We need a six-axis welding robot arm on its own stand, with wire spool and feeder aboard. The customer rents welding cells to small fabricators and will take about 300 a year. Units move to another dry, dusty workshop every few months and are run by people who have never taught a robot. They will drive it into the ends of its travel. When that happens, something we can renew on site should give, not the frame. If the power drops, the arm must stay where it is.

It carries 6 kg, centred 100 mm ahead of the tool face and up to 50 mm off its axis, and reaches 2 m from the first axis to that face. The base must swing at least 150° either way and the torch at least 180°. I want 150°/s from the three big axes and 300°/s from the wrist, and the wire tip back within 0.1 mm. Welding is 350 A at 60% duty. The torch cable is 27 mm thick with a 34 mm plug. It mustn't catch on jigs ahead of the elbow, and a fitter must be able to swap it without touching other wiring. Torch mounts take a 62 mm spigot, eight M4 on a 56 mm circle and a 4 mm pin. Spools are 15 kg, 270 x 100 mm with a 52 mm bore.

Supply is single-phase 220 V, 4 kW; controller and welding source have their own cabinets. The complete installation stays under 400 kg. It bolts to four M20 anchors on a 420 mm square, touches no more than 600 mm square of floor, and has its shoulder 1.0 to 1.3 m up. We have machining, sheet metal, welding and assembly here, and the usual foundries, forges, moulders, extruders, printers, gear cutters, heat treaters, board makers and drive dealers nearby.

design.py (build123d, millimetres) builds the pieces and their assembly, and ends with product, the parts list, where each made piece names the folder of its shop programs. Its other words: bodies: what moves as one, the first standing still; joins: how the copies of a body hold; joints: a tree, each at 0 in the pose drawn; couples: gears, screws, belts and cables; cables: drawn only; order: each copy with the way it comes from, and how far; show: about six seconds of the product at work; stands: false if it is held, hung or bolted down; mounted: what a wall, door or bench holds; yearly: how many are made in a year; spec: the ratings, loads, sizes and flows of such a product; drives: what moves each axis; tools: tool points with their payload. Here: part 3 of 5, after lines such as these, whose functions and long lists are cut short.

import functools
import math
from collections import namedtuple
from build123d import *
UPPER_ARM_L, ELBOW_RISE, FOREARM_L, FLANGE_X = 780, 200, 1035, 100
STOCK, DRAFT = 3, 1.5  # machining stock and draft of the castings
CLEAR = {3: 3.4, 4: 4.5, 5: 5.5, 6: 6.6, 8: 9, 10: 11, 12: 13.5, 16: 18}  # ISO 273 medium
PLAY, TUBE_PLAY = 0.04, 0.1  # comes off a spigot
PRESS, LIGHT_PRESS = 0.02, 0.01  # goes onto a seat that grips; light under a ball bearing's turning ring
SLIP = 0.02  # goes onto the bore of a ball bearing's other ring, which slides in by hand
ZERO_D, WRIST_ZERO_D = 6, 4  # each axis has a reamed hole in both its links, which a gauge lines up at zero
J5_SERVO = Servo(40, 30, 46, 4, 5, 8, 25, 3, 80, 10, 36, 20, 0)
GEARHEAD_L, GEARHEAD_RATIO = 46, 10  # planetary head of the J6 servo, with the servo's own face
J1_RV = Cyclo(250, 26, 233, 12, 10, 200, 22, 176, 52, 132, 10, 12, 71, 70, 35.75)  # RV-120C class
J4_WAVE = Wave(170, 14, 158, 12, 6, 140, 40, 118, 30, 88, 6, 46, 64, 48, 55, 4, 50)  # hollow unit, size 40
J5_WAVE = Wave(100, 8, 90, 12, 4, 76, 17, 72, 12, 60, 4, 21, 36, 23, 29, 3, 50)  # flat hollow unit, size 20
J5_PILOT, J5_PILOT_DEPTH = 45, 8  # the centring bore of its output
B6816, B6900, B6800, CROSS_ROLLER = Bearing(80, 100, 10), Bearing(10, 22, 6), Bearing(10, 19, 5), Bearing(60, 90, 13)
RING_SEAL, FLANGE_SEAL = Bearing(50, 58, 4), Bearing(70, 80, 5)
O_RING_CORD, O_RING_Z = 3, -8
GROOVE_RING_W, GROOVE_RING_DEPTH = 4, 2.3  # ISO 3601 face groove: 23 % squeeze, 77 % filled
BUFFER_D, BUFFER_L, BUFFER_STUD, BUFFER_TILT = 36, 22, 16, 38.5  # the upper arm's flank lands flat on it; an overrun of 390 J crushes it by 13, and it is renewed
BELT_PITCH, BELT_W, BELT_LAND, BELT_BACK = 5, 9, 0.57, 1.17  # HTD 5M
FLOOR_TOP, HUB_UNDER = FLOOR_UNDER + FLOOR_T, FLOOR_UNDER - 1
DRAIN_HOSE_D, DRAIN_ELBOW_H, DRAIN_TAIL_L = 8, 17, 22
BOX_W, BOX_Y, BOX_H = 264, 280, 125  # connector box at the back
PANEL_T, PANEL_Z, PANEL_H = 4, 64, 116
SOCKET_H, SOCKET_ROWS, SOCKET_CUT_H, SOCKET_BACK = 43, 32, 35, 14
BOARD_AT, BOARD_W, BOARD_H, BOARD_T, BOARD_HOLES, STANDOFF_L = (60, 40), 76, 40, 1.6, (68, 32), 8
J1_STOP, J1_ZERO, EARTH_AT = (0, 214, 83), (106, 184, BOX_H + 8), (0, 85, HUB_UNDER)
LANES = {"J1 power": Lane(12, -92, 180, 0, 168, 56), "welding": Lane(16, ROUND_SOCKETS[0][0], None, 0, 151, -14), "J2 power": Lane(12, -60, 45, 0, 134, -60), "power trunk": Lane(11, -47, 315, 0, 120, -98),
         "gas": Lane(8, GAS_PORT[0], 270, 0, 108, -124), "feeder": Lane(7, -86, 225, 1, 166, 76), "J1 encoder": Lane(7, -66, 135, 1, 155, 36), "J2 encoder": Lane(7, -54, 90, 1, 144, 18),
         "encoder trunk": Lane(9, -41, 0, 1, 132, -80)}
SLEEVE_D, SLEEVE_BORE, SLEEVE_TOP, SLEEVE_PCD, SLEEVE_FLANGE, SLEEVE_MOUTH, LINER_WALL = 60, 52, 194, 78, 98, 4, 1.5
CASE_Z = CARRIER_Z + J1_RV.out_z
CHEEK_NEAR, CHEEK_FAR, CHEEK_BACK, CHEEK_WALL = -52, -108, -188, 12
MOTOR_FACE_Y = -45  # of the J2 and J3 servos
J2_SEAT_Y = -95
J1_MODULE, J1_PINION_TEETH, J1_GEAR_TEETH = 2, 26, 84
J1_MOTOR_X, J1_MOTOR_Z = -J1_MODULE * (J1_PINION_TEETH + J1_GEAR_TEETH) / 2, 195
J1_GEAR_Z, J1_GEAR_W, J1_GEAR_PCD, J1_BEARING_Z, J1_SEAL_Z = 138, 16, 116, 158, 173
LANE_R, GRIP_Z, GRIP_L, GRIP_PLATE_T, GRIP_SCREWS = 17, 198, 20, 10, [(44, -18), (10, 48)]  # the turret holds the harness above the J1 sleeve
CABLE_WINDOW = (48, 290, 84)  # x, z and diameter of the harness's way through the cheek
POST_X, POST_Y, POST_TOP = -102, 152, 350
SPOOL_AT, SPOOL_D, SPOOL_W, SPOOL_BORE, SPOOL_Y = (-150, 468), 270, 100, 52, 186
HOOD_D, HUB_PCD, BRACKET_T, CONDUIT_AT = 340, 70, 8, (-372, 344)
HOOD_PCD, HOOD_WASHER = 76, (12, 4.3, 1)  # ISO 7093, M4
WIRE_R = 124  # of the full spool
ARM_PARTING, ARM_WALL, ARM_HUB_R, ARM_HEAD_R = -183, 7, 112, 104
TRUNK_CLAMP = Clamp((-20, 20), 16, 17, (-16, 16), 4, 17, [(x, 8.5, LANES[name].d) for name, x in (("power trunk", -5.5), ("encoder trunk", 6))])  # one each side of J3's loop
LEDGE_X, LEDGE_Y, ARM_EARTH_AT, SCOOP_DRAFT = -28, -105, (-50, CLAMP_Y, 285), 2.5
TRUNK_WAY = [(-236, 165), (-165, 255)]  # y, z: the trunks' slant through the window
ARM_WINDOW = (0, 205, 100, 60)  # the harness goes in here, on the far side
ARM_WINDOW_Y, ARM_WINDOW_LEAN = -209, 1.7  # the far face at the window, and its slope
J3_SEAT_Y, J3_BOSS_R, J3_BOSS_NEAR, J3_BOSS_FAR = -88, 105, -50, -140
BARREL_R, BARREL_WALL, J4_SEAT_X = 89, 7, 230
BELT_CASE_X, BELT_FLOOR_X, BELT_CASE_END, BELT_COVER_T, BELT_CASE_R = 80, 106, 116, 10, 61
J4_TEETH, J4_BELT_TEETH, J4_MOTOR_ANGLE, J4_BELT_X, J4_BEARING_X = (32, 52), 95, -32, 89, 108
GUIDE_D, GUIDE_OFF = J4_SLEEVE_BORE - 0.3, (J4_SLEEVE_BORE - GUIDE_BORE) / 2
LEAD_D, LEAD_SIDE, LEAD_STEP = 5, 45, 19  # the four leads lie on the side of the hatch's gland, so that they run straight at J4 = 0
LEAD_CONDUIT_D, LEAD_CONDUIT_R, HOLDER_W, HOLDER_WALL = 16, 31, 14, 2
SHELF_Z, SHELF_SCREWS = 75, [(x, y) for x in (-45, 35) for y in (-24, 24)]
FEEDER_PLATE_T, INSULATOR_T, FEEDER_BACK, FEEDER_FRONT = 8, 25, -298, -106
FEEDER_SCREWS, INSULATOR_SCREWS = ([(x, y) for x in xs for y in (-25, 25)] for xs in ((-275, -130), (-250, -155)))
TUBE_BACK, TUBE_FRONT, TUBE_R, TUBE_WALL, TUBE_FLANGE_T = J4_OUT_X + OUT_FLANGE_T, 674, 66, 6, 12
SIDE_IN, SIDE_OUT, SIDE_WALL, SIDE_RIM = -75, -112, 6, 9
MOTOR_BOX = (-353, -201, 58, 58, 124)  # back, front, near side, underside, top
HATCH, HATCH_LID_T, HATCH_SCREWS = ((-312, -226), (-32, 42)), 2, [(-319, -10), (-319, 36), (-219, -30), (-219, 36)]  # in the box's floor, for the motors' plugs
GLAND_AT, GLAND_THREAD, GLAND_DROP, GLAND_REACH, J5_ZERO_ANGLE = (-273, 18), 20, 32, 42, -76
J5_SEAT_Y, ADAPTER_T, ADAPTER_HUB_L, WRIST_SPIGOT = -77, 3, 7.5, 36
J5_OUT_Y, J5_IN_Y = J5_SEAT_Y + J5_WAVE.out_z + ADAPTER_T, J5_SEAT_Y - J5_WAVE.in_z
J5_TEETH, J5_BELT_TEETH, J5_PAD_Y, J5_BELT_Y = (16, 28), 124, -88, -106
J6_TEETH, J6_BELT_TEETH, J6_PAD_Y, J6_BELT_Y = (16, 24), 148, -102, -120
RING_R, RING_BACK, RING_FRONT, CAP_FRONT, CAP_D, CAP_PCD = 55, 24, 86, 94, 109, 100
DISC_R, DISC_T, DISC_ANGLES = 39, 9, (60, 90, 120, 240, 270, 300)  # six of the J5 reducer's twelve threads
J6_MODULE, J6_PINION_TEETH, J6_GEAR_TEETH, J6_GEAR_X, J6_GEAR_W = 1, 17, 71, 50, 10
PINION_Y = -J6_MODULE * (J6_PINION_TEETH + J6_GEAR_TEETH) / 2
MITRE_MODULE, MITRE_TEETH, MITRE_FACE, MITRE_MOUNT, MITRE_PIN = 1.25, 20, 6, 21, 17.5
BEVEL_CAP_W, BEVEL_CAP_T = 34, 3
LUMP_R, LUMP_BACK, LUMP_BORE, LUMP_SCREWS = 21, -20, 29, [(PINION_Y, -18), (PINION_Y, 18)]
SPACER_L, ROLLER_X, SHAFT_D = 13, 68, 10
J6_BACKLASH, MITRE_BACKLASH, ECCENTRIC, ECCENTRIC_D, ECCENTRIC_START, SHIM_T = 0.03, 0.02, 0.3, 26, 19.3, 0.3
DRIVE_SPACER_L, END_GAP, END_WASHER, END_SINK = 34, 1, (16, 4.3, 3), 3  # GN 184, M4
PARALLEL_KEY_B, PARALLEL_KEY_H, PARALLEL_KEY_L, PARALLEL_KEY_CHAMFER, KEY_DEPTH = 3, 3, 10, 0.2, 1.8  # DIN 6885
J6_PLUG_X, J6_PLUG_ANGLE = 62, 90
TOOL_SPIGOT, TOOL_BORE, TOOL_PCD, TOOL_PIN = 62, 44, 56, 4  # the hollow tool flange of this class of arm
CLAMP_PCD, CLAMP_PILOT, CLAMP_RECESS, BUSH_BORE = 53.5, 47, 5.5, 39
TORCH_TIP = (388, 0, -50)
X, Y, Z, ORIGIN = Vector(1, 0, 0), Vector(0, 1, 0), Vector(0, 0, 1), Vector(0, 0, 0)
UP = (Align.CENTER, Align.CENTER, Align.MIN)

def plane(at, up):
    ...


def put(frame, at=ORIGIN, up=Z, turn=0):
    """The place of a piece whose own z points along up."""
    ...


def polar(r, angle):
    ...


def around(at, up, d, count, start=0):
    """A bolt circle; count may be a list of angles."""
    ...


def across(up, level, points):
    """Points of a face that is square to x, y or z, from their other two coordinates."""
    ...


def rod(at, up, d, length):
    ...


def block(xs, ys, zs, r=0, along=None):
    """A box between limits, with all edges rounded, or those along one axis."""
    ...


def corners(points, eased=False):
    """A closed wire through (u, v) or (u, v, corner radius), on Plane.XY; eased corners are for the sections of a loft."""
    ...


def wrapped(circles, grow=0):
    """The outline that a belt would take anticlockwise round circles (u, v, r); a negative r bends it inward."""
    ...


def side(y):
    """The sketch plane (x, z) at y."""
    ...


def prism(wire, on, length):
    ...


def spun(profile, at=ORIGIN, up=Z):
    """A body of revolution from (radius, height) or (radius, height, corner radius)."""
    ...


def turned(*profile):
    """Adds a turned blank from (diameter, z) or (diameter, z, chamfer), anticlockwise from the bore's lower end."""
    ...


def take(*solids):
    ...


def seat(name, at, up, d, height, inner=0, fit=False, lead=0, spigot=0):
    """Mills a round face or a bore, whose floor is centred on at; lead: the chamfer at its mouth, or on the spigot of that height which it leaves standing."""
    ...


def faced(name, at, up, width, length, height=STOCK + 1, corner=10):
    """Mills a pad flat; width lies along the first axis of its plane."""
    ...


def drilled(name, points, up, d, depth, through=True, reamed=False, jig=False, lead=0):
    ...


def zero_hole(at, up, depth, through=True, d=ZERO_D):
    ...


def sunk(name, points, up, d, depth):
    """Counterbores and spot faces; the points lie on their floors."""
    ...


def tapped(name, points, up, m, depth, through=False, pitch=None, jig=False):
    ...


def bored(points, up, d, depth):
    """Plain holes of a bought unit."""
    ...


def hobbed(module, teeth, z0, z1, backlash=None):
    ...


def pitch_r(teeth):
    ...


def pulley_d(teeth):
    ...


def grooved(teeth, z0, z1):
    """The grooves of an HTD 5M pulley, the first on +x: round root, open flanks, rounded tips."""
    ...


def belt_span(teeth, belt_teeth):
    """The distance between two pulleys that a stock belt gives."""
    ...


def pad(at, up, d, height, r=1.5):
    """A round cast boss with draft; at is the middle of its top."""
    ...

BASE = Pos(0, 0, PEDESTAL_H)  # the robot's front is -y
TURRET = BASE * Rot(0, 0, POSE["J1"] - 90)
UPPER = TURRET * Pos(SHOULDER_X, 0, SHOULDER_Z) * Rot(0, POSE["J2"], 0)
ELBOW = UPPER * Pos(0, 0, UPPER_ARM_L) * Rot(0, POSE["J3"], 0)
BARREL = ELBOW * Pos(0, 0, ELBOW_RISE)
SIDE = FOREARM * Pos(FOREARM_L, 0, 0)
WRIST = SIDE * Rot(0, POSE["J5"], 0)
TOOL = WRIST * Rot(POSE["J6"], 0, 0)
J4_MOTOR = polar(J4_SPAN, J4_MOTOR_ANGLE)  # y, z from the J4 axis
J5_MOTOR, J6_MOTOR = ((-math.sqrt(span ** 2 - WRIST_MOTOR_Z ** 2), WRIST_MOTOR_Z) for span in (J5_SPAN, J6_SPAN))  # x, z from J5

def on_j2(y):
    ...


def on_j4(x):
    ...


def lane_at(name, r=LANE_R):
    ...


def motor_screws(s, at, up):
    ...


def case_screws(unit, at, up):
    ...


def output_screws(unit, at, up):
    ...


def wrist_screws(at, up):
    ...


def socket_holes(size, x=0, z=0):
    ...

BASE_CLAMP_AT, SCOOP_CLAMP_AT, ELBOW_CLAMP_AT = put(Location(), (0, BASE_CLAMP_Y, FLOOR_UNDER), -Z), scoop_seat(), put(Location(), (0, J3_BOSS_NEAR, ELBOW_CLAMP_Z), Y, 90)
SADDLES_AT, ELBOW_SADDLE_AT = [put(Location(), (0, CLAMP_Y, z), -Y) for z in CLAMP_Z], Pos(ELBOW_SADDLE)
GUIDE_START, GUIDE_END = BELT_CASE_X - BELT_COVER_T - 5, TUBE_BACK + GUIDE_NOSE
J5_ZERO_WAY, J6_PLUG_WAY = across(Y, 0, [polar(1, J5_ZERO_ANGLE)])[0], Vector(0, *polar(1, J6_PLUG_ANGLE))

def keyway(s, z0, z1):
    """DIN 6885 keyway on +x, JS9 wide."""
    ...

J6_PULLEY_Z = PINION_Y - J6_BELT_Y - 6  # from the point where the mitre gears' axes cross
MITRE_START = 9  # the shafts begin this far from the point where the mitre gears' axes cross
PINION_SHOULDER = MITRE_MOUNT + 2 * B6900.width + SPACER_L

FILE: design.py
def make_j6_pinion_shaft():
    tip, z0, z1 = J6_MODULE * (J6_PINION_TEETH + 2), J6_GEAR_X - 1, J6_GEAR_X + J6_GEAR_W + 1
    with BuildPart() as shaft:
        turned((0, MITRE_START), (SHAFT_D + LIGHT_PRESS, MITRE_START, 0.5), (SHAFT_D + LIGHT_PRESS, PINION_SHOULDER), (13, PINION_SHOULDER), (13, z0), (tip, z0, 0.4), (tip, z1, 0.4), (0, z1))
        drilled("cross pin", [Vector(SHAFT_D / 2 + 0.1, 0, MITRE_PIN)], X, 3 - PRESS, SHAFT_D + 0.2, reamed=True, jig=True)
        hobbed(J6_MODULE, J6_PINION_TEETH, z0, z1, J6_BACKLASH / 2)
    return shaft.part


def spacer(bore, outside, length=SPACER_L):
    with BuildPart() as ring:
        turned((bore, 0, 0.2), (outside, 0, 0.2), (outside, length, 0.2), (bore, length, 0.2))
    return ring.part


def make_drive_spacer():
    return spacer(SHAFT_D + 0.1, 13.5, DRIVE_SPACER_L)


def make_inner_spacer():
    return spacer(SHAFT_D + 0.1, 13.5)


def make_outer_spacer():
    return spacer(18, B6900.od - 0.06)


def make_eccentric_sleeve():
    """Holds the pinion's bearings. A tube spanner turns it by its notches: 20 degrees bring the pinion 0.1 nearer to the gear."""
    outside, collar, start, end = ECCENTRIC_D - SLIP, LUMP_BORE - 0.4, ECCENTRIC_START, PINION_SHOULDER
    with BuildPart() as sleeve:
        turned((20, start), (collar, start, 0.3), (collar, start + 2), (outside, start + 2), (outside, end, 0.4), (20, end))
        seat("bearing bore", (0, -ECCENTRIC, end + 0.5), -Z, B6900.od + SLIP, end + 0.5 - start, fit=True, lead=0.4)
        for way in (-1, 1):
            faced("notch", (way * (ECCENTRIC_D / 2 + 3.1), 0, start + 2.2), -Z, 6, 8, 2.2, corner=2)
    return sleeve.part


@functools.cache
def wrist_body_casting():
    with BuildPart() as body:
        add(spun([(19, RING_BACK + 4), (26, RING_BACK + 1.5), (31, RING_BACK + 1.5), (33, RING_BACK), (RING_R - 1, RING_BACK, 13), (RING_R, RING_FRONT + STOCK), (41, RING_FRONT + STOCK), (41, ROLLER_X + 3), (36, ROLLER_X + 3), (36, 51), (26, 51), (26, RING_BACK + 8), (19, RING_BACK + 8)], ORIGIN, X))
        add(spun([(0, LUMP_BACK - STOCK), (LUMP_R, LUMP_BACK - STOCK), (LUMP_R, RING_BACK + 8), (18, 44), (17, 70, 8), (0, 70)], (0, PINION_Y, 0), X) - rod((RING_BACK + 2, 0, 0), X, 76, 80))
        add(spun([(0, J5_OUT_Y - STOCK - 2.5), (21, J5_OUT_Y - STOCK - 2.5), (21.5, J5_OUT_Y - STOCK - 0.5), (DISC_R, J5_OUT_Y - STOCK - 0.5), (DISC_R, J5_OUT_Y + DISC_T, 2), (0, J5_OUT_Y + DISC_T)], ORIGIN, Y) & block((LUMP_BACK - STOCK, 60), (-80, 0), (-60, 60)))
        web = prism(wrapped([(-50, 22, 11.5), (-50, -22, 11.5), (-8, 0, 46)]), Plane.YZ.offset(RING_BACK + 1), 50)  # the ring is drawn out to the disc
        add(web.fillet(8, web.edges().filter_by(Axis.X, reverse=True)) - rod(ORIGIN, X, 84, 90))
    return body.part


def make_wrist_body():
    with BuildPart() as body:
        add(wrist_body_casting())
        seat("cap face", (RING_FRONT, 0, 0), X, 2 * RING_R + 4, STOCK + 1, inner=76)
        seat("roller bearing seat", (ROLLER_X, 0, 0), X, CROSS_ROLLER.od, RING_FRONT - ROLLER_X, fit=True, lead=0.6)
        seat("gear room", (J6_GEAR_X - 2, 0, 0), X, 78, ROLLER_X - J6_GEAR_X + 2)
        seat("seal bore", (RING_BACK + 5, 0, 0), X, RING_SEAL.od, J6_GEAR_X - RING_BACK - 7, fit=True, lead=1)
        seat("cable way", (RING_BACK - 0.5, 0, 0), X, TOOL_BORE + 1, 5.5)
        tapped("cap screws", around((RING_FRONT, 0, 0), X, CAP_PCD, 8, 22.5), X, 4, 10)
        faced("end of the gear case", (LUMP_BACK, PINION_Y - 4, 0), -X, 64, 84)
        seat("mitre room", (ECCENTRIC_START + 2.5, PINION_Y, ECCENTRIC), -X, LUMP_BORE, ECCENTRIC_START + 2.5 - LUMP_BACK)
        sunk("pinion room", [Vector(J6_GEAR_X + J6_GEAR_W + 3, PINION_Y, 0)], -X, 20, J6_GEAR_X + J6_GEAR_W + 3 - MITRE_MOUNT + 1)
        seat("sleeve bore", (PINION_SHOULDER + SHIM_T, PINION_Y, ECCENTRIC), -X, ECCENTRIC_D, PINION_SHOULDER + SHIM_T - ECCENTRIC_START - 2.5, fit=True)
        tapped("bevel cap", across(X, LUMP_BACK, LUMP_SCREWS), -X, 3, 8)
        seat("top of the spigot", (0, J5_OUT_Y - 2.5, 0), -Y, 48, STOCK + 1)
        seat("flange and spigot", (0, J5_OUT_Y, 0), -Y, 104, 4, inner=WRIST_SPIGOT - PLAY, fit=True, lead=0.6, spigot=2.5)
        seat("way for the mitre gear", (0, PINION_Y - 1, 0), -Y, LUMP_BORE - 1, PINION_Y - 1 - J5_OUT_Y + 2.5)
        drilled("reducer screws", wrist_screws((0, J5_OUT_Y, 0), -Y), -Y, CLEAR[4], DISC_T)
        tapped("sleeve's set screw", [Vector(MITRE_MOUNT + B6900.width + SPACER_L / 2, J5_OUT_Y, ECCENTRIC)], -Y, 4, 6, through=True, jig=True)
        tapped("grease plug", [X * J6_PLUG_X + J6_PLUG_WAY * RING_R], J6_PLUG_WAY, 6, 17, through=True, jig=True)
        zero_hole(J5_ZERO_WAY * DISC_R + Y * (J5_OUT_Y + DISC_T / 2 - 0.5), J5_ZERO_WAY, 5, False, WRIST_ZERO_D)
    return body.part


def make_bevel_cap():
    with BuildPart() as cap:
        with BuildSketch():
            add(Face(wrapped([(0, z - math.copysign(12, z), BEVEL_CAP_W / 2) for _, z in LUMP_SCREWS])))
            with Locations(*((0, z) for _, z in LUMP_SCREWS)):
                Circle(CLEAR[3] / 2, mode=Mode.SUBTRACT)
        extrude(amount=BEVEL_CAP_T)
    return cap.part


CLAMP_ANGLES = [67.5 + 45 * k for k in range(7)]  # the eighth place is the pin's
ROLLER_FRONT = ROLLER_X + CROSS_ROLLER.width


def make_j6_gear_shaft():
    tip, end, journal = J6_MODULE * (J6_GEAR_TEETH + 2), ROLLER_FRONT - 0.5, CROSS_ROLLER.bore - 0.01
    with BuildPart() as shaft:
        turned((TOOL_BORE, RING_BACK + 5.5, 1), (RING_SEAL.bore, RING_BACK + 5.5, 1), (RING_SEAL.bore, J6_GEAR_X), (tip, J6_GEAR_X, 0.4), (tip, J6_GEAR_X + J6_GEAR_W, 0.4), (66, J6_GEAR_X + J6_GEAR_W),
               (66, ROLLER_X), (journal, ROLLER_X), (journal, end, 0.5), (CLAMP_PILOT, end, 0.4), (CLAMP_PILOT, end - CLAMP_RECESS), (TOOL_BORE, end - CLAMP_RECESS))
        tapped("clamp screws", around((0, 0, end), Z, CLAMP_PCD, CLAMP_ANGLES), Z, 3, 8)
        hobbed(J6_MODULE, J6_GEAR_TEETH, J6_GEAR_X, J6_GEAR_X + J6_GEAR_W, J6_BACKLASH / 2)
    return shaft.part


def make_j6_cable_bush():
    """Lines the ring for the torch cable; its collar is shut in between gear shaft and tool flange."""
    outside, collar, end = TOOL_BORE - 0.3, ROLLER_FRONT - 0.5 - CLAMP_RECESS, ROLLER_FRONT - 3.4
    with BuildPart() as bush:
        turned((BUSH_BORE, RING_BACK, 1.5), (outside, RING_BACK, 0.3), (outside, collar), (CLAMP_PILOT - 0.3, collar), (CLAMP_PILOT - 0.3, end, 0.3), (BUSH_BORE, end, 1))
    return bush.part


def make_tool_flange():
    face, spigot = FLANGE_X, TOOL_SPIGOT - 0.02
    with BuildPart() as flange:
        turned((TOOL_BORE, ROLLER_FRONT - 3), (CLAMP_PILOT - PLAY, ROLLER_FRONT - 3, 0.4), (CLAMP_PILOT - PLAY, ROLLER_FRONT), (FLANGE_SEAL.bore, ROLLER_FRONT, 0.5), (FLANGE_SEAL.bore, face - 6, 1), (spigot, face - 6), (spigot, face, 0.4), (TOOL_BORE, face, 0.4))
        sunk("screw heads", around((0, 0, ROLLER_FRONT + 10), Z, CLAMP_PCD, CLAMP_ANGLES), Z, 6, face - ROLLER_FRONT - 10)
        drilled("clamp screws", around((0, 0, ROLLER_FRONT + 10), Z, CLAMP_PCD, CLAMP_ANGLES), Z, CLEAR[3], 10)
        tapped("tool screws", around((0, 0, face), Z, TOOL_PCD, 8), Z, 4, 9)
        drilled("tool pin", around((0, 0, face), Z, TOOL_PCD, [22.5]), Z, TOOL_PIN - 0.01, 8, through=False, reamed=True)
    return flange.part


def make_bearing_cap():
    pilot, flange = CROSS_ROLLER.od - 2 * PLAY, RING_FRONT + 0.2  # the gap lets the spigot clamp the outer ring
    with BuildPart() as cap:
        turned((FLANGE_SEAL.od, ROLLER_FRONT, 0.5), (pilot, ROLLER_FRONT, 0.5), (pilot, flange), (CAP_D, flange), (CAP_D, CAP_FRONT, 0.8), (72, CAP_FRONT, 0.4), (72, CAP_FRONT - 3), (FLANGE_SEAL.od, CAP_FRONT - 3))
        drilled("screws", around((0, 0, flange), -Z, CAP_PCD, 8, 22.5), -Z, CLEAR[4], CAP_FRONT - flange)
        drilled("zero hole", around((0, 0, flange), -Z, CAP_PCD, 1), -Z, WRIST_ZERO_D, CAP_FRONT - flange, reamed=True)  # its mate is the tool flange's pin
    return cap.part


# ================================================================ bought parts
HEAD = {3: (5.5, 2.5), 4: (7, 3), 5: (8.5, 4), 6: (10, 5), 8: (13, 6), 10: (16, 8), 12: (18, 10), 16: (24, 14)}  # ISO 4762: head, key


def hexagon(at, up, flats, depth):
    return prism(corners([polar(flats / math.sqrt(3), 60 * k) for k in range(6)]), plane(at, up), -depth)


def screw_heads(points, up, m):
    """Adds the heads of a bought unit's own cap screws."""
    head, key = HEAD[m]
    add([spun([(0, -1), (head / 2, -1), (head / 2, m, 0.1 * m), (0, m)], p, up) - hexagon(Vector(p) + up * m, up, key, 0.55 * m) for p in points])


@functools.cache
def make_screw(m, length):
    (head, key), tip = HEAD[m], min(0.12 * m, 0.6)
    with BuildPart() as screw:
        add(spun([(0, -length), (m / 2 - tip, -length), (m / 2, tip - length), (m / 2, 0), (head / 2, 0), (head / 2, 0.9 * m), (head / 2 - 0.1 * m, m), (0, m)]))
        take(hexagon((0, 0, m), Z, key, 0.55 * m))
    return screw.part


@functools.cache
def make_countersunk_screw(m, length):
    """ISO 10642; the top of the head is z = 0."""
    with BuildPart() as screw:
        add(spun([(0, -length), (0.4 * m, -length), (m / 2, 0.1 * m - length), (m / 2, -0.62 * m), (1.12 * m, 0), (0, 0)]))
        take(hexagon(ORIGIN, Z, (m + 1) / 2, 0.44 * m))
    return screw.part


def make_end_washer():
    outside, bore, thick = END_WASHER
    with BuildPart() as washer:
        add(spun([(bore / 2, 0), (outside / 2, 0), (outside / 2, thick, 1), (bore / 2, thick)]))
        take(Pos(0, 0, thick) * make_countersunk_screw(4, 12))
    return washer.part


def make_parallel_key_key():
    with BuildPart() as key:
        with BuildSketch():
            SlotOverall(PARALLEL_KEY_L, PARALLEL_KEY_B)
        extrude(amount=PARALLEL_KEY_H)
        chamfer(key.faces().sort_by(Axis.Z)[0].edges() + key.faces().sort_by(Axis.Z)[-1].edges(), PARALLEL_KEY_CHAMFER)
    return key.part


@functools.cache
def make_set_screw(m, length):
    with BuildPart() as screw:
        add(spun([(0, -length), (0.35 * m, -length), (m / 2, 0.15 * m - length), (m / 2, 0), (0, 0)]))
        take(hexagon(ORIGIN, Z, m / 2, 0.4 * length))
    return screw.part


@functools.cache
def make_pin(d, length):
    with BuildPart() as pin:
        Cylinder(d / 2, length, align=UP)
        chamfer(pin.edges().filter_by(GeomType.CIRCLE), 0.1 * d)
    return pin.part


@functools.cache
def make_grease_plug():
    with BuildPart() as plug:
        add(spun([(0, -8), (5, -8, 0.5), (5, 0), (0, 0)]))
        take(hexagon(ORIGIN, Z, 5, 4))
    return plug.part


def make_buffer():
    with BuildPart() as buffer:
        add(spun([(0, -BUFFER_STUD), (5, -BUFFER_STUD, 0.6), (5, 0), (BUFFER_D / 2, 0, 1), (BUFFER_D / 2, BUFFER_L, 5), (0, BUFFER_L)]))
    return buffer.part


@functools.cache
def make_tube(outside, bore, length):
    """Sleeves, guides, shims and washers."""
    with BuildPart() as tube:
        with BuildSketch():
            Circle(outside / 2)
            Circle(bore / 2, mode=Mode.SUBTRACT)
        extrude(amount=length)
    return tube.part


def make_stop_sleeve(pin):
    return make_tube(pin.sleeve, pin.d - 0.4, pin.sleeve_l)


def make_standoff():
    with BuildPart() as standoff:
        add([hexagon(ORIGIN, -Z, 5.5, STANDOFF_L), rod(ORIGIN, -Z, 3, PANEL_T)])
        bored([(0, 0, STANDOFF_L)], Z, 3, 6)
    return standoff.part


@functools.cache
def make_ring(b, outer):
    """One ring of a rolling bearing; the outer one is drawn with the rolling elements."""
    middle = b.bore / 2 + (0.16 if b is not CROSS_ROLLER else 0.22) * (b.od - b.bore)
    with BuildPart() as ring:
        if outer:
            lip = b.od / 2 - 0.14 * (b.od - b.bore)
            add(spun([(lip, 0), (b.od / 2, 0, 0.3), (b.od / 2, b.width, 0.3), (lip, b.width), (lip, b.width - 0.4), (middle + 0.05, b.width - 0.4), (middle + 0.05, 0.4), (lip, 0.4)]))
        else:
            add(spun([(b.bore / 2, 0, 0.3), (middle, 0), (middle, b.width), (b.bore / 2, b.width, 0.3)]))
    return ring.part


def make_seal(b):
    r, h, w = b.bore / 2 - 0.2, (b.od - b.bore) / 2 + 0.35, b.width  # the lip grips the shaft by 0.2 a side, the rim its bore by 0.15
    with BuildPart() as seal:
        add(spun([(r + u * h, v * w) for u, v in ((0.2, 0), (1, 0), (1, 1), (0.75, 1), (0.75, 0.28), (0.35, 0.28), (0.35, 0.95), (0.22, 0.95), (0, 0.72), (0.2, 0.28))]))
    return seal.part


# A servo: its face on z = 0, the shaft toward -z with its key on +x, the plugs toward +y, or toward +x on a small one without ribs.
def servo_outline(s, grow=0, notched=True):
    w, cut, edge = s.frame / 2 + grow, s.pcd / math.sqrt(8) - HEAD[s.screw][0] / 2 - 0.6, 0.06 * s.frame
    corner = [(w, cut), (cut, cut, 0.5 * s.screw), (cut, w)] if notched else [(w, w - edge), (w - edge, w)]
    return corners([(*tuple(Vector(*p[:2]).rotate(Axis.Z, 90 * k))[:2], *p[2:]) for k in range(4) for p in corner])


def servo_front(s):
    with BuildPart() as front:
        add([prism(servo_outline(s, 0, False), Plane.XY, s.flange), rod(ORIGIN, -Z, s.pilot, 5 if s.ribs else 2.5)])
        bored(motor_screws(s, (0, 0, s.flange), Z), Z, CLEAR[s.screw], s.flange)
    return front.part


@functools.cache
def make_servo_stator(s):
    end = s.length - s.shield
    with BuildPart() as stator:
        add([servo_front(s), prism(servo_outline(s, -0.5), Plane.XY.offset(s.flange), end - s.flange)])
        if s.ribs:
            with BuildSketch(Plane.XY.offset(s.flange + 8)):
                with PolarLocations(s.frame / 2, 4):
                    with GridLocations(1, 0.6 * s.frame / s.ribs, 1, s.ribs):
                        Rectangle(7, 4)
            extrude(amount=end - s.flange - 8, mode=Mode.SUBTRACT)
        take(rod((0, 0, -6), Z, s.shaft + 0.1, 40), rod((0, 0, s.flange + 2), Z, 0.56 * s.frame + 1, s.length))
    return stator.part


@functools.cache
def make_servo_brake(s):
    start = s.length - s.shield
    with BuildPart() as brake:
        add(prism(servo_outline(s), Plane.XY.offset(start), s.shield))
        take(rod((0, 0, start), Z, s.shaft + 0.1, s.shield))
        if s.ribs:
            bored(around((0, 0, s.length), Z, 0.84 * s.frame, 4, 20), Z, 8.5, 5)
            screw_heads(around((0, 0, s.length - 5), Z, 0.84 * s.frame, 4, 20), Z, 4)  # of the brake
            screw_heads(around((0, 0, s.length), Z, s.frame, 4, 58), Z, 5)  # tie screws
    return brake.part


def servo_plugs(s):
    """Where the power lead and the encoder lead leave the plugs, and which way."""
    if s.ribs:
        return [(Vector(0, s.frame / 2 + 37, s.length - s.shield / 2 - 20), -Z), (Vector(-10, s.frame / 2 + 14, s.length + s.cap_l / 2), -X)]
    return [(Vector(0.3 * s.frame, y * s.frame, s.length + s.cap_l - 4), X) for y in (-0.12, 0.12)]


@functools.cache
def make_servo_encoder(s):
    with BuildPart() as cap:
        if s.ribs:
            add(spun([(0, s.length), (s.cap / 2 + 2, s.length), (s.cap / 2, s.length + s.cap_l, 3), (0, s.length + s.cap_l)]))
            ears = around((0, 0, s.length), Z, s.cap + 12, 4, 45)
            add([rod((0, 0, s.length), Z, s.cap + 9, 3), *(rod(p, Z, 10, 3) for p in ears)])
            screw_heads([p + Z * 3 for p in ears], Z, 3)
            bored(around((0, 0, s.length + s.cap_l - 5), Z, s.cap + 3, [a + 12 * k for a in (0, 180) for k in range(-2, 3)]), Z, 4, s.cap_l - 10)  # flutes
            middle = s.length + s.cap_l / 2
            add([block((-15, 15), (20, s.cap / 2 + 12), (s.length, s.length + s.cap_l - 3), 3, Axis.Y), rod((0, s.cap / 2, middle), Y, 20, (s.frame - s.cap) / 2 + 22)])
        else:
            add(prism(servo_outline(s, -1), Plane.XY.offset(s.length), s.cap_l - 8))
            add(block((-0.1 * s.frame, 0.3 * s.frame), (-0.24 * s.frame, 0.24 * s.frame), (s.length + s.cap_l - 9, s.length + s.cap_l), 1.5, Axis.Z))
        take(rod((0, 0, s.length), Z, 0.6 * s.cap, 0.5 * s.cap_l))
    return cap.part


@functools.cache
def make_servo_plug(s):
    with BuildPart() as plug:
        at = Vector(0, s.frame / 2, s.length - s.shield / 2)
        add([block((-18, 18), (at.Y, at.Y + 8), (at.Z - 12, at.Z + 12), 3, Axis.Y), spun([(0, 8), (11, 8), (11, 13), (15, 13), (15, 24), (13, 25), (14, 52, 4), (0, 52)], at, Y), rod(at + Y * 37, -Z, 18, 20)])
    return plug.part


def keyed_shaft(s, inside):
    return rod((0, 0, -s.reach), Z, s.shaft, s.reach + inside) + block((0, s.shaft / 2 + 0.4 * s.key), (-s.key / 2, s.key / 2), (2 - s.reach, -0.3 * s.reach))


@functools.cache
def make_servo_rotor(s, geared=False):
    end = s.length - s.shield
    with BuildPart() as rotor:
        add(rod((0, 0, -GEARHEAD_L / 2), Z, s.shaft, GEARHEAD_L / 2 + s.length + 3) if geared else keyed_shaft(s, s.length + 3))
        add([rod((0, 0, s.flange + 2.5), Z, 0.56 * s.frame, end - s.flange - 3), rod((0, 0, s.length + 1), Z, 0.5 * s.cap, 2)])  # magnets, encoder disc
    return rotor.part


def make_gearhead_case():
    s = J5_SERVO
    with BuildPart() as case:
        add([servo_front(s), prism(servo_outline(s), Plane.XY.offset(s.flange), GEARHEAD_L - s.flange)])
        take(rod((0, 0, -6), Z, s.shaft + 0.1, 20), rod((0, 0, 10), Z, s.pilot + 0.1, GEARHEAD_L))
    return case.part


def make_gearhead_output():
    s = J5_SERVO
    with BuildPart() as output:
        add([keyed_shaft(s, 12), rod((0, 0, 10.2), Z, s.pilot - 1, GEARHEAD_L / 2)])
        take(rod((0, 0, GEARHEAD_L / 2 - 0.5), Z, s.shaft + 1, 20))
    return output.part


# A reducer: the flange's seat on z = 0, the output toward +z.
def make_cyclo_case(u):
    r, body = u.out_d / 2 + 0.1, u.pilot / 2
    with BuildPart() as case:
        add(spun([(r, -u.depth), (body, -u.depth, 1), (body, O_RING_Z - 2), (body - 2.4, O_RING_Z - 2), (body - 2.4, O_RING_Z + 2), (body, O_RING_Z + 2), (body, 0), (u.od / 2, 0), (u.od / 2, u.flange, 1), (body, u.flange), (body, u.out_z - 8, 1), (r, u.out_z - 8), (r, 22), (r + 4, 22), (r + 4, 2), (r, 2)]))
        bored(case_screws(u, (0, 0, u.flange), Z), Z, CLEAR[u.screw], u.flange)
    return case.part


def make_o_ring(u):
    with BuildPart() as ring:
        with Locations((0, 0, O_RING_Z)):
            Torus(u.pilot / 2 - 1.2, O_RING_CORD / 2)
    return ring.part


def make_face_ring(inside, cord=O_RING_CORD, depth=GROOVE_RING_DEPTH):
    """An O-ring in its groove under z = 0."""
    with BuildPart() as ring:
        with Locations((0, 0, -depth / 2)):
            Torus((inside + cord) / 2, cord / 2)
    return ring.part


def make_cyclo_carrier(u):
    r = u.out_d / 2
    bore = [(u.centre / 2, 2 - u.depth)] if u is J1_RV else [(u.centre / 2, u.out_z - 7), (14.2, u.out_z - 7), (14.2, 16), (u.hub / 2 + 1, 16), (u.hub / 2 + 1, 2 - u.depth)]
    with BuildPart() as carrier:
        add(spun([(r, 2 - u.depth), (r, 2.1), (r + 3.9, 2.1), (r + 3.9, 21.9), (r, 21.9), (r, u.out_z, 1), (u.centre / 2 + 0.8, u.out_z), (u.centre / 2, u.out_z - 0.8), *bore]))
        bored(output_screws(u, (0, 0, u.out_z), Z), Z, u.out_screw, 2 * u.out_screw)
    return carrier.part


def make_j1_reducer_input():
    """The hollow sun shaft, with a flange for the centre gear."""
    face = CASE_Z - J1_GEAR_Z
    with BuildPart() as sun:
        add(spun([(31, face - 8), (J1_RV.hub / 2, face - 8, 0.6), (J1_RV.hub / 2, face), (65, face), (65, face + 9), (35.4, face + 9), (35.4, 30), (31, 30)]))
        bored(around((0, 0, face), -Z, J1_GEAR_PCD, 6), -Z, 5, 9)
    return sun.part


def input_set_screw(u):
    """The mouth of the set screw's thread in an input gear, which has the servo's coordinates."""
    return Vector(-u.hub / 2, 0, -32)


def make_input_gear(u, s, seat_y):
    end = seat_y - MOTOR_FACE_Y - u.out_z + 10
    with BuildPart() as gear:
        add(spun([(0, end), (14, end, 1), (14, end + 14), (12, end + 16), (12, -s.reach - 2), (u.hub / 2 - 2, -s.reach + 1), (u.hub / 2, -s.reach + 8), (u.hub / 2, -8, 0.5), (s.shaft / 2, -8), (s.shaft / 2, -s.reach), (0, -s.reach)]))
        take(keyway(s, -s.reach + 1.5, 0))
        bored([input_set_screw(u)], -X, 6, u.hub / 2)
    return gear.part


def make_wave_case(u):
    top, inner, floor = u.out_z - 4, u.out_d / 2 + 0.1, 2.8
    shoulder = [(u.body / 2, u.flange), (u.body / 2, top, 0.5), (inner, top)] if u is J4_WAVE else [(inner, u.flange)]
    with BuildPart() as case:
        add(spun([(u.in_d / 2 + 0.1, -u.depth), (u.body / 2, -u.depth, 0.8), (u.body / 2, 0), (u.od / 2, 0), (u.od / 2, u.flange, 0.5), *shoulder, (inner, floor), (u.in_d / 2 + 0.1, floor)]))
        bored(case_screws(u, (0, 0, u.flange), Z), Z, CLEAR[u.screw], u.flange)
    return case.part


def make_wave_output(u):
    floor = u.out_z - J5_PILOT_DEPTH
    mouth = [(J5_PILOT / 2, u.out_z, 0.5), (J5_PILOT / 2, floor), (u.bore / 2, floor)] if u is J5_WAVE else [(u.bore / 2, u.out_z, 0.5)]
    with BuildPart() as output:
        add(spun([(u.out_d / 2, 3), (u.out_d / 2, u.out_z, 0.5), *mouth, (u.bore / 2, 3)]))
        bored(output_screws(u, (0, 0, u.out_z), Z), Z, u.out_screw, 2 * u.out_screw + 1)
    return output.part


def make_wave_input(u):
    with BuildPart() as shaft:
        add(spun([(u.bore / 2, -u.in_z), (u.in_d / 2, -u.in_z, 0.5), (u.in_d / 2, 2.5), (u.bore / 2, 2.5)]))
        bored(around((0, 0, -u.in_z), -Z, u.in_pcd, 6), -Z, u.in_screw, 2 * u.in_screw)
    return shaft.part


def small_hub(s):
    return s.shaft + 12


@functools.cache
def make_small_pulley(teeth, s):
    """Flanged HTD 5M pulley; the hub's end on z = 0, the belt's middle on z = 13."""
    tip = pulley_d(teeth)
    with BuildPart() as pulley:
        add(rod((0, 0, 7.5), Z, tip, 11))
        grooved(teeth, 7.5, 18.5)
        add([rod(ORIGIN, Z, small_hub(s), 6), rod((0, 0, 6), Z, tip + 4, 1.5), rod((0, 0, 18.5), Z, tip + 4, 1.5)])
        take(rod(ORIGIN, Z, s.shaft, 20), keyway(s, 0, 20))
        bored([(-small_hub(s) / 2, 0, 3)], -X, 4, small_hub(s) / 2)
    return pulley.part


def make_belt(teeth, belt_teeth):
    """From the large pulley at the origin to the small one on +x; its teeth lie in the pulleys' grooves and are not drawn."""
    wheels = [(0, 0, pitch_r(teeth[1])), (belt_span(teeth, belt_teeth), 0, pitch_r(teeth[0]))]
    with BuildPart() as belt:
        with BuildSketch(Plane.XY.offset(-BELT_W / 2)):
            add(Face(wrapped(wheels, BELT_BACK)))
            add(Face(wrapped(wheels, -BELT_LAND)), mode=Mode.SUBTRACT)
        extrude(amount=BELT_W)
    return belt.part


@functools.cache
def make_mitre_gear():
    """The cone's apex at the origin, the hub toward +z, a tooth on +x."""
    cone, m = MITRE_MODULE * MITRE_TEETH / math.sqrt(2), MITRE_MODULE
    small, slope = 1 - MITRE_FACE / cone, math.sqrt(0.5)
    on_cone = lambda h, k=1: ((cone + h) * slope * k, (cone - h) * slope * k)
    flank = [(h * m, w * m - MITRE_BACKLASH / 4) for h, w in ((-1.4, 0.9), (-0.6, 0.92), (0, 0.785), (0.55, 0.58), (1, 0.36))]  # height over the pitch cone, half thickness
    outline = [(h, -w) for h, w in flank] + flank[::-1]
    tooth = Solid.make_loft([Wire.make_polygon([(on_cone(h, k)[0], w * k, on_cone(h, k)[1]) for h, w in outline]) for k in (small + 0.005, 0.995)], ruled=True)
    root = -1.25 * m
    with BuildPart() as gear:
        add(spun([(SHAFT_D / 2, on_cone(-2.6 * m, small)[1]), on_cone(-2.6 * m, small), on_cone(root, small), on_cone(root), on_cone(-2.4 * m), (9, on_cone(-2.4 * m)[1]), (9, MITRE_MOUNT - 0.6), (6.3, MITRE_MOUNT - 0.6),
                  (6.3, MITRE_MOUNT), (SHAFT_D / 2, MITRE_MOUNT)]))
        with PolarLocations(0, MITRE_TEETH):
            add(tooth)
        bored([(10, 0, MITRE_PIN)], X, 3, 20)
    return gear.part


@functools.cache
def make_socket(size, pins):
    """A bulkhead housing with its insert; the panel's outer face on z = 0."""
    collar, inner = size.pitch / 2 - 7.5, size.cut / 2 - 0.5
    with BuildPart() as socket:
        add([block((-size.length / 2, size.length / 2), (-SOCKET_H / 2, SOCKET_H / 2), (0, 4), 4, Axis.Z), block((-collar, collar), (-20, 20), (4, 29), 4, Axis.Z),
             block((-inner, inner), (0.5 - SOCKET_CUT_H / 2, SOCKET_CUT_H / 2 - 0.5), (-SOCKET_BACK, 0), 3, Axis.Z)])
        take(block((3 - collar, collar - 3), (-17, 17), (14, 30), 2, Axis.Z))
        add(block((2.5 - collar, 7 - collar), (12, 17.5), (13, 27)))  # the key
        add(block((-collar - 3, collar + 3), (-42, 4), (14, 24), 5, Axis.Z) - block((0.5 - collar, collar - 0.5), (-34, 5), (13, 25)))  # the lever, shut
        with BuildSketch(Plane.XY.offset(14)):
            with GridLocations((size.cut - 12) / pins[0], 26 / pins[1], *pins):
                Circle(1)
        extrude(amount=8)
        bored(across(Z, 4, socket_holes(size)), Z, CLEAR[4], 4)
    return socket.part

def make_round_socket(size):
    """A round panel socket with a two-screw flange and a key; the panel's outer face on z = 0."""
    r = size.d / 2
    with BuildPart() as socket:
        add([prism(wrapped([(0, -size.pitch / 2, 5), (0, size.pitch / 2, 5)]), Plane.XY, 4), rod(ORIGIN, Z, size.d + 6, 4), rod((0, 0, -SOCKET_BACK), Z, size.d, SOCKET_BACK + size.length)])
        bored([(0, 0, size.length)], Z, size.d - 8, size.length - 6)
        add(block((r - 6, r - 3), (-1.5, 1.5), (5, size.length - 2)))
        bored([(0, way * size.pitch / 2, 4) for way in (-1, 1)], Z, CLEAR[4], 4)
    return socket.part


def make_gas_coupling():
    with BuildPart() as coupling:
        add([hexagon(ORIGIN, -Z, 14, 6), rod((0, 0, 6), Z, 9, 16), rod(ORIGIN, -Z, 10, 7), rod((0, 0, -7), -Z, 6, SOCKET_BACK - 7)])
        bored([(0, 0, 22)], Z, 4, 22 + SOCKET_BACK)
    return coupling.part


def make_drain_elbow():
    """Its collar seals on the port's face, which is z = 0; the hose tail swivels, and points to -y."""
    with BuildPart() as elbow:
        add([rod((0, 0, -8), Z, 10, 8 + DRAIN_ELBOW_H), rod(ORIGIN, Z, 12.5, 9), block((-5.5, 5.5), (-5.5, 5.5), (DRAIN_ELBOW_H - 6, DRAIN_ELBOW_H + 6), 1), rod(Z * DRAIN_ELBOW_H, -Y, 6, DRAIN_TAIL_L)])
        take(rod((0, 0, -8), Z, 5, 11 + DRAIN_ELBOW_H), rod(Z * DRAIN_ELBOW_H, -Y, 4.5, DRAIN_TAIL_L))
    return elbow.part


def make_grease_outlet():
    """A hose tail through the connector plate, whose outer face is z = 0, with its cap on."""
    with BuildPart() as outlet:
        add([hexagon(ORIGIN, -Z, 14, 5), rod((0, 0, 5), Z, 10, 2), hexagon(Z * 7, -Z, 12, 8), rod(ORIGIN, -Z, 10, 7), rod((0, 0, -7), -Z, 6, SOCKET_BACK - 7)])
        bored([(0, 0, 12)], Z, 4.5, 12 + SOCKET_BACK)
    return outlet.part


@functools.cache
def make_wrist_socket():
    """A size 3A surface housing with its gland toward +y, and its hood plugged on."""
    with BuildPart() as socket:
        add([block((-14, 14), (-14, 14), (0, 27), 3, Axis.Z), block((-14, 14), (-26, 0), (0, 4), 3, Axis.Z), rod((0, 13, 13), Y, 18, 13)])
        add([block((-13, 13), (-13, 13), (27, 58), 4, Axis.Z), rod((0, 0, 58), Z, 20, 12), block((-15, 15), (-4, 4), (16, 36), 1, Axis.X)])  # hood, its gland, the latch
        bored([(x, -20, 4) for x in (-8, 8)], Z, CLEAR[4], 4)
    return socket.part


def make_clamp(clamp):
    """Both halves of a cable clamp; steel bushes take the screws' load."""
    half = clamp.width / 2
    with BuildPart() as body:
        add(block(clamp.ends, (-half, half), (0, clamp.height), 3, Axis.Z))
        take(*(rod((x, -half, z), Y, d, clamp.width) for x, z, d in clamp.lanes))
        bored([(x, 0, clamp.height) for x in clamp.screws], Z, CLEAR[clamp.screw], clamp.height)
        if clamp.seat < clamp.height:
            bored([(x, 0, clamp.height) for x in clamp.screws], Z, HEAD[clamp.screw][0] + 1, clamp.height - clamp.seat)
    return body.part


def make_sleeve_liner():
    """A slit tube that springs out against the J1 sleeve's bore; its bell mouth lies under the sleeve's flange, which is z = 0."""
    inner, outer, top = SLEEVE_BORE / 2 - LINER_WALL, SLEEVE_BORE / 2 + 0.1, SLEEVE_TOP - HUB_UNDER + 6
    with BuildPart() as liner:
        add(spun([(inner, -LINER_WALL, 8), (inner + 8.5, -LINER_WALL), (inner + 8.5, 0), (outer + SLEEVE_MOUTH - 0.1, 0), (outer, SLEEVE_MOUTH - 0.1), (outer, top), (inner, top, 1)]))
    return liner.part


def make_harness_grip():
    """A slit rubber insert: it is laid round the nine cables and pressed into the grip plate from above."""
    with BuildPart() as grip:
        add([rod(ORIGIN, Z, SLEEVE_BORE + 1.2, GRIP_PLATE_T), rod(Z * GRIP_PLATE_T, Z, SLEEVE_BORE + 8, GRIP_L - GRIP_PLATE_T)])
        take(*(rod((*lane_at(name), 0), Z, lane.d, GRIP_L) for name, lane in LANES.items()))
    return grip.part


def make_conduit_holder():
    """A double clip: one eye grips the nose of the torch cable's guide, the other the ribs of the leads' conduit."""
    with BuildPart() as holder:
        with BuildSketch():
            add(Face(wrapped([(0, 0, GUIDE_D / 2), (LEAD_CONDUIT_R, 0, LEAD_CONDUIT_D / 2)], HOLDER_WALL)))
            Circle(GUIDE_D / 2 - 0.3, mode=Mode.SUBTRACT)
            with Locations((LEAD_CONDUIT_R, 0)):
                Circle(LEAD_CONDUIT_D / 2, mode=Mode.SUBTRACT)
        extrude(amount=HOLDER_W)
    return holder.part


def make_forearm_liner():
    """Springs out against the cast bore, and keeps its skin off the torch cable and the conduit."""
    bore = 2 * (TUBE_R - TUBE_WALL - 1)
    return make_tube(bore + 0.2, bore - 2 * LINER_WALL, TUBE_FRONT - TUBE_BACK - 10)


def make_hatch_gland():
    """A swept elbow that takes the leads' conduit into the hatch lid, whose underside is z = 0."""
    with BuildPart() as gland:
        with BuildLine() as path:
            FilletPolyline((0, 0, 9), (0, 0, -GLAND_DROP), (-GLAND_REACH, 0, -GLAND_DROP), radius=GLAND_DROP - 5)
        with BuildSketch(Plane.XY.offset(9)):
            Circle(GLAND_THREAD / 2)
            Circle(LEAD_CONDUIT_D / 2, mode=Mode.SUBTRACT)
        sweep(path=path.line)
        add([Pos(0, 0, -4) * make_tube(27, GLAND_THREAD - 1, 4), put(Location(), (-GLAND_REACH, 0, -GLAND_DROP), X) * make_tube(23, GLAND_THREAD - 1, 13)])
    return gland.part


def make_gland_nut():
    with BuildPart() as nut:
        add(hexagon(ORIGIN, -Z, 24, 5))
        bored([ORIGIN], -Z, GLAND_THREAD, 5)
    return nut.part


def make_earth_lug():
    with BuildPart() as lug:
        add([rod(ORIGIN, Z, 10, 1), block((-2, 2), (-10, 0), (0, 1)), rod((0, -7, 2.2), -Y, 4.2, 11)])
        bored([(0, 0, 1)], Z, 5.3, 1)
    return lug.part


def make_arm_grommet():
    """Shuts the window in the upper arm and grips both trunks, in the arm's coordinates."""
    x, z, length, width = ARM_WINDOW
    ends, inside = [(0, way * (length - width) / 2, width / 2) for way in (-1, 1)], ARM_WALL + 2.5
    place = Pos(x, ARM_WINDOW_Y, z) * Rot(-ARM_WINDOW_LEAN, 0, 0)
    with BuildPart() as grommet:
        add([prism(wrapped(ends, -0.2), side(inside), inside + 2), prism(wrapped(ends, 4), side(-0.5), 2), prism(wrapped(ends, 0.8), side(inside), 2)])  # neck, flange, inner lip
        for u, _, d in TRUNK_CLAMP.lanes:
            a, b = ((place.inverse() * Pos(1.5 * u, *p)).position for p in TRUNK_WAY)
            take(rod(a, (b - a).normalized(), d, (b - a).length))
    return grommet.part.moved(place)


def make_window_grommet():
    r = CABLE_WINDOW[2] / 2
    with BuildPart() as grommet:
        add(spun([(r - 4, -2, 1.5), (r + 4, -2), (r + 4, 0), (r + 0.2, 0), (r + 0.2, CHEEK_WALL + 1), (r - 4, CHEEK_WALL + 1, 1.5)]))
    return grommet.part


# The spool and its holder: the bracket's near face on z = 0.
SPOOL_START = SPOOL_Y - POST_Y - BRACKET_T
HOOD_Z, HOOD_HINGE = 10, 248


def make_spool_spindle():
    with BuildPart() as spindle:
        add(spun([(0, 0), (44, 0), (44, HOOD_Z), (12, HOOD_Z), (12, SPOOL_START + SPOOL_W + 14), (15, SPOOL_START + SPOOL_W + 14), (15, SPOOL_START + SPOOL_W + 19, 2), (0, SPOOL_START + SPOOL_W + 19)]))
        bored(around((0, 0, HOOD_Z), Z, HUB_PCD, 4, 45), Z, CLEAR[6], HOOD_Z)
        bored(around((0, 0, HOOD_Z), Z, HOOD_PCD, 4), Z, 4, HOOD_Z)
    return spindle.part


def make_spool_drum():
    end = SPOOL_START + SPOOL_W
    with BuildPart() as drum:
        add(spun([(12.05, HOOD_Z), (26, HOOD_Z), (26, SPOOL_START - 5), (30, SPOOL_START - 5), (30, SPOOL_START), (SPOOL_BORE / 2 - 0.2, SPOOL_START), (SPOOL_BORE / 2 - 0.2, end + 14), (12.05, end + 14)]))
    return drum.part


def make_spool_nut():
    with BuildPart() as nut:
        with BuildSketch():
            Circle(38)
            with PolarLocations(46, 8):
                Circle(13, mode=Mode.SUBTRACT)
            Circle(SPOOL_BORE / 2 - 0.2, mode=Mode.SUBTRACT)
        extrude(amount=12)
    return nut.part


def make_spool():
    r, core = SPOOL_D / 2, 66
    with BuildPart() as spool:
        add(spun([(SPOOL_BORE / 2, 0), (r, 0), (r, 5), (core, 5), (core, SPOOL_W - 5), (r, SPOOL_W - 5), (r, SPOOL_W + 2), (r - 4, SPOOL_W + 2), (r - 4, SPOOL_W - 2), (core + 2, SPOOL_W - 2), (core + 2, SPOOL_W + 1),
                  (core - 3, SPOOL_W + 1), (core - 4, 8), (38, 8), (38, SPOOL_W), (SPOOL_BORE / 2, SPOOL_W)]))
        with Locations((0, 0, SPOOL_W - 1)):
            with PolarLocations((r + core) / 2, 24):
                Box(r - core - 3, 1.5, 3)
    return spool.part


def make_wire():
    with BuildPart() as wire:
        add(spun([(66, 5), (WIRE_R, 5), (WIRE_R, SPOOL_W - 5), (66, SPOOL_W - 5)]))
    return wire.part


def make_spool_hood():
    r, depth = HOOD_D / 2, SPOOL_START + SPOOL_W - HOOD_Z + 4
    with BuildPart() as hood:
        add(spun([(30.5, 0), (r, 0, 8), (r, depth), (r - 2, depth), (r - 2, 2, 6), (30.5, 2)]))
        add(block((r - 1, r + 14), (-30, 30), (depth - 46, depth), 3, Axis.Z).rotate(Axis.Z, HOOD_HINGE))  # hinge block for a lid
        add(block((r - 1, r + 4), (-4, 4), (depth - 24, depth + 6), 1))  # its latch
        bored(around((0, 0, 2), Z, HUB_PCD, 4, 45), Z, 13, 2)  # clear of the hub screws' heads
        bored(around((0, 0, 2), Z, HOOD_PCD, 4), Z, 5, 2)
        take(block((-r - 5, -80), (WIRE_R - 34, WIRE_R + 12), (24, 104), 6, Axis.X))  # the wire leaves here
    return hood.part


def make_conduit_coupling():
    with BuildPart() as coupling:
        add([rod(ORIGIN, Z, 26, 66), rod((0, 22, 56), -Y, 18, 52)])
        take(rod((0, 30, 56), -Y, 3, 70))
        bored([ORIGIN], -Z, 8, 20)
    return coupling.part


# The wire feeder, in the elbow's coordinates.
FEEDER_Z = SHELF_Z + FEEDER_PLATE_T + INSULATOR_T
FEEDER_MOTOR = Vector(-168, 52, ELBOW_RISE + 10)
DRIVE_ROLL, *IDLE_ROLLS = (Vector(x, 14, ELBOW_RISE + z) for x in (-165, -220) for z in (-20, 20))
ROLL_SHAFT_L = 70
SWITCH_PLUG = Vector(-38, 0, 156)


def make_feeder_frame():
    with BuildPart() as frame:
        add(block((FEEDER_BACK + 4, FEEDER_FRONT - 4), (-38, 38), (FEEDER_Z, FEEDER_Z + 16), 5, Axis.Z))
        add(block((FEEDER_BACK + 22, FEEDER_FRONT - 4), (12, 24), (FEEDER_Z + 10, ELBOW_RISE + 52), 8, Axis.Y))
        add(prism(wrapped([(FEEDER_MOTOR.X, FEEDER_MOTOR.Z, 62), (-150, 152, 28)]), side(FEEDER_MOTOR.Y), FEEDER_MOTOR.Y - 22))  # gear case
        for x in (FEEDER_FRONT - 14, FEEDER_BACK + 34):  # guide posts
            add(block((x - 10, x + 10), (-14, 14), (ELBOW_RISE - 16, ELBOW_RISE + 48), 3))
        add(rod((FEEDER_BACK + 30, 0, ELBOW_RISE), -X, 16, 36))
        add([rod(at, -Y, 39, 24) for at in IDLE_ROLLS])
        bored([DRIVE_ROLL - Y * 2], -Y, 10.1, FEEDER_MOTOR.Y)
        bored(across(Z, FEEDER_Z, FEEDER_SCREWS), -Z, 6, 14)
    return frame.part


def make_feeder_roll():
    """The roll on the gear motor's shaft, with its groove for the wire."""
    with BuildPart() as roll:
        add(spun([(0, -24), (19.5, -24, 1), (19.5, -14.6), (18.9, -14), (19.5, -13.4), (19.5, -2.1), (5, -2.1), (5, ROLL_SHAFT_L), (0, ROLL_SHAFT_L)]))
    return roll.part


def make_feeder_motor():
    with BuildPart() as motor:
        add(spun([(0, 0), (70, 0), (70, 22), (77, 24), (77, 33, 2), (72, 35), (70, 52, 6), (58, 56), (0, 57)], FEEDER_MOTOR, Y))
        x, y, z = FEEDER_MOTOR
        boss = prism(wrapped([(x - 30, z - 12, 22), (x + 18, z - 12, 22)]), side(y + 68), 14)
        add(boss.fillet(7, boss.edges().group_by(Axis.Y)[-1]))
        bored([(x - 34, y + 68, z - 14), (x + 18, y + 68, z - 14)], Y, 15, 4)  # brush caps
        bored([DRIVE_ROLL], -Y, 10.1, ROLL_SHAFT_L + 0.1)
        add([pad(p, Y, 9, 20) for p in around((x, y + 50, z), Y, 144, 6, 15)])
        screw_heads(around((x, y + 50, z), Y, 144, 6, 15), Y, 3)
    return motor.part


@functools.cache
def make_feeder_knob():
    with BuildPart() as knob:
        add(spun([(0, 0), (9, 0), (9, 7, 1), (4, 7), (4, 13), (8, 13), (8, 22), (9, 22), (11.5, 26), (12, 66, 2), (0, 66)]))  # spring cup, barrel and grip
        bored(around((0, 0, 66), Z, 25, 12), Z, 3, 36)
    return knob.part


def make_feeder_socket():
    with BuildPart() as socket:
        add([rod((FEEDER_FRONT - 4, 0, ELBOW_RISE), X, 26, 54), block((-92, -68), (-10, 10), (ELBOW_RISE, ELBOW_RISE + 34), 2), pad((-80, 0, ELBOW_RISE + 42), Z, 15, 10)])
        add(spun([(0, -58), (17, -58, 2), (17, -44), (16, -43), (16, 8, 2), (14, 10), (14, 22), (0, 22)], on_j4(0), X))  # the torch cable's plug
        take(*(spun([(15, x), (17, x), (17, x + 2), (15, x + 2)], on_j4(0), X) for x in range(-18, 3, 5)))  # ribs of its boot
        add([rod(SWITCH_PLUG, Z, 8, ELBOW_RISE - SWITCH_PLUG.Z), block((-12, 12), (-11, 11), (-12, 12), 2).moved(Pos(SWITCH_PLUG))])  # plug of the torch's collision switch
    return socket.part


def make_gas_valve():
    with BuildPart() as valve:
        add([block((-262, -186), (38, 62), (FEEDER_Z + 2, FEEDER_Z + 28), 4), rod((-262, 50, FEEDER_Z + 15), -X, 18, 30)])
    return valve.part


# The torch, in the flange's coordinates.
def make_torch_mount():
    with BuildPart() as mount:
        add(spun([(TOOL_SPIGOT / 2, FLANGE_X - 4), (35, FLANGE_X - 4), (35, FLANGE_X + 6, 1), (20, FLANGE_X + 6), (20, 132), (22, 134), (22, 152), (0, 152), (0, 126), (16, 126), (16, FLANGE_X), (TOOL_SPIGOT / 2, FLANGE_X)], ORIGIN, X))
        bored(around((FLANGE_X + 6, 0, 0), X, TOOL_PCD, 8), X, CLEAR[4], 6)
        bored(around((FLANGE_X, 0, 0), X, TOOL_PCD, [22.5]), -X, TOOL_PIN + 0.15, 5)
    return mount.part


def make_torch_body():
    with BuildPart() as body:
        add(spun([(0, 152), (24, 152, 2), (24, 172), (21, 174), (21, 180), (24, 182), (24, 232, 3), (15, 252), (0, 252)], ORIGIN, X))
        add([block((190, 246), (-9, 9), (-34, -10), 3), block((196, 222), (-8, 8), (10, 34), 3), rod((200, 0, 32), X, 17, 88)])  # neck clamp, air blast nozzle
        add(block((186, 228), (10, 26), (-11, 11), 2))  # clamp plate
        screw_heads([(194, 26, 0), (220, 26, 0), (204, 9, -28), (234, 9, -28)], Y, 3)
    return body.part


def torch_line():
    tip = Vector(TORCH_TIP)
    way = (tip - Vector(272, 0, 0)).normalized()
    return tip, way


def make_torch_neck():
    tip, way = torch_line()
    with BuildPart() as neck:
        with BuildLine() as path:
            FilletPolyline((252, 0, 0), (272, 0, 0), tip - way * 66, radius=60)
        with BuildSketch(Plane.YZ.offset(252)):
            Circle(9)
        sweep(path=path.line)
    return neck.part


def make_torch_nozzle():
    tip, way = torch_line()
    with BuildPart() as nozzle:
        add(spun([(0, -66), (11, -66), (11, -30), (8, -12), (6.5, -12), (8, -30), (3, -30), (3, -14), (0.6, -13), (0.6, 0), (0, 0)]).transform_shape(Plane(tip, x_dir=Y, z_dir=way).reverse_transform))
    return nozzle.part


# ================================================================ where everything sits
def stuck(frame, points, up):
    return [put(frame, p, up) for p in points]


def way(frame, v):
    return (frame * Pos(v)).position - frame.position


PANEL_Y = BOX_Y - 2 + PANEL_T
PANEL, EARTHS = put(BASE, (0, PANEL_Y, 0), -Y), [put(BASE, EARTH_AT, -Z), put(UPPER, ARM_EARTH_AT, -Y)]
BATTERY_LID = PANEL * Pos(*BOARD_AT, -PANEL_T)
TRUNK_CLAMPS, HATCH_LID = [UPPER * SCOOP_CLAMP_AT, ELBOW * ELBOW_CLAMP_AT], SIDE * Pos(0, 0, MOTOR_BOX[3] - HATCH_LID_T)
GUIDE, GLAND = put(BARREL, (GUIDE_START, 0, 0), X, LEAD_SIDE), HATCH_LID * Pos(*GLAND_AT)
SADDLES = [*(UPPER * at for at in SADDLES_AT), ELBOW * ELBOW_SADDLE_AT]
J1_UNIT, J1_CARRIER = put(TURRET, (0, 0, CASE_Z), -Z), put(BASE, (0, 0, CASE_Z), -Z)
J1_MOTOR = put(TURRET, (J1_MOTOR_X, 0, J1_MOTOR_Z), Z, -90)
J1_ROTOR = put(TURRET, (J1_MOTOR_X, 0, J1_MOTOR_Z), Z, 180 / J1_PINION_TEETH)  # a gap of the pinion faces the gear's tooth
J2_UNIT, J2_MOTOR = put(TURRET, on_j2(J2_SEAT_Y), -Y), put(TURRET, on_j2(MOTOR_FACE_Y), Y)
J3_UNIT, J3_MOTOR = put(ELBOW, (0, J3_SEAT_Y, 0), -Y), put(ELBOW, (0, MOTOR_FACE_Y, 0), Y, -90)
J4_UNIT, J4_MOTOR_AT = put(BARREL, (J4_SEAT_X, 0, 0), X), put(BARREL, (BELT_FLOOR_X, *J4_MOTOR), X, J4_MOTOR_ANGLE)
J5_UNIT = put(SIDE, (0, J5_SEAT_Y, 0), Y)
J5_MOTOR_AT = put(SIDE, (J5_MOTOR[0], J5_PAD_Y, J5_MOTOR[1]), Y)
J4_STATOR, J5_STATOR = J4_MOTOR_AT * Rot(0, 0, -90), J5_MOTOR_AT * Rot(0, 0, 180)
J6_HEAD = put(SIDE, (J6_MOTOR[0], J6_PAD_Y, J6_MOTOR[1]), Y)
J6_MOTOR_AT = J6_HEAD * Pos(0, 0, GEARHEAD_L)
PINION = put(WRIST, (0, PINION_Y, 0), X)  # a tooth faces the gap of the hollow gear
MITRE = put(WRIST, (0, PINION_Y, 0), -Y, 180 / MITRE_TEETH)
J6_PULLEY = MITRE * Pos(0, 0, J6_PULLEY_Z)
DRIVE_WASHER = J6_PULLEY * Pos(0, 0, 12 - END_SINK)
HOLLOW = put(TOOL, ORIGIN, X)
SPOOL = put(TURRET, (SPOOL_AT[0], POST_Y + BRACKET_T, SPOOL_AT[1]), Y)
COUPLING = put(TURRET, (CONDUIT_AT[0], POST_Y + BRACKET_T, CONDUIT_AT[1]), Y, -90)
COVER = put(SIDE, (0, SIDE_OUT, 0), -Y)
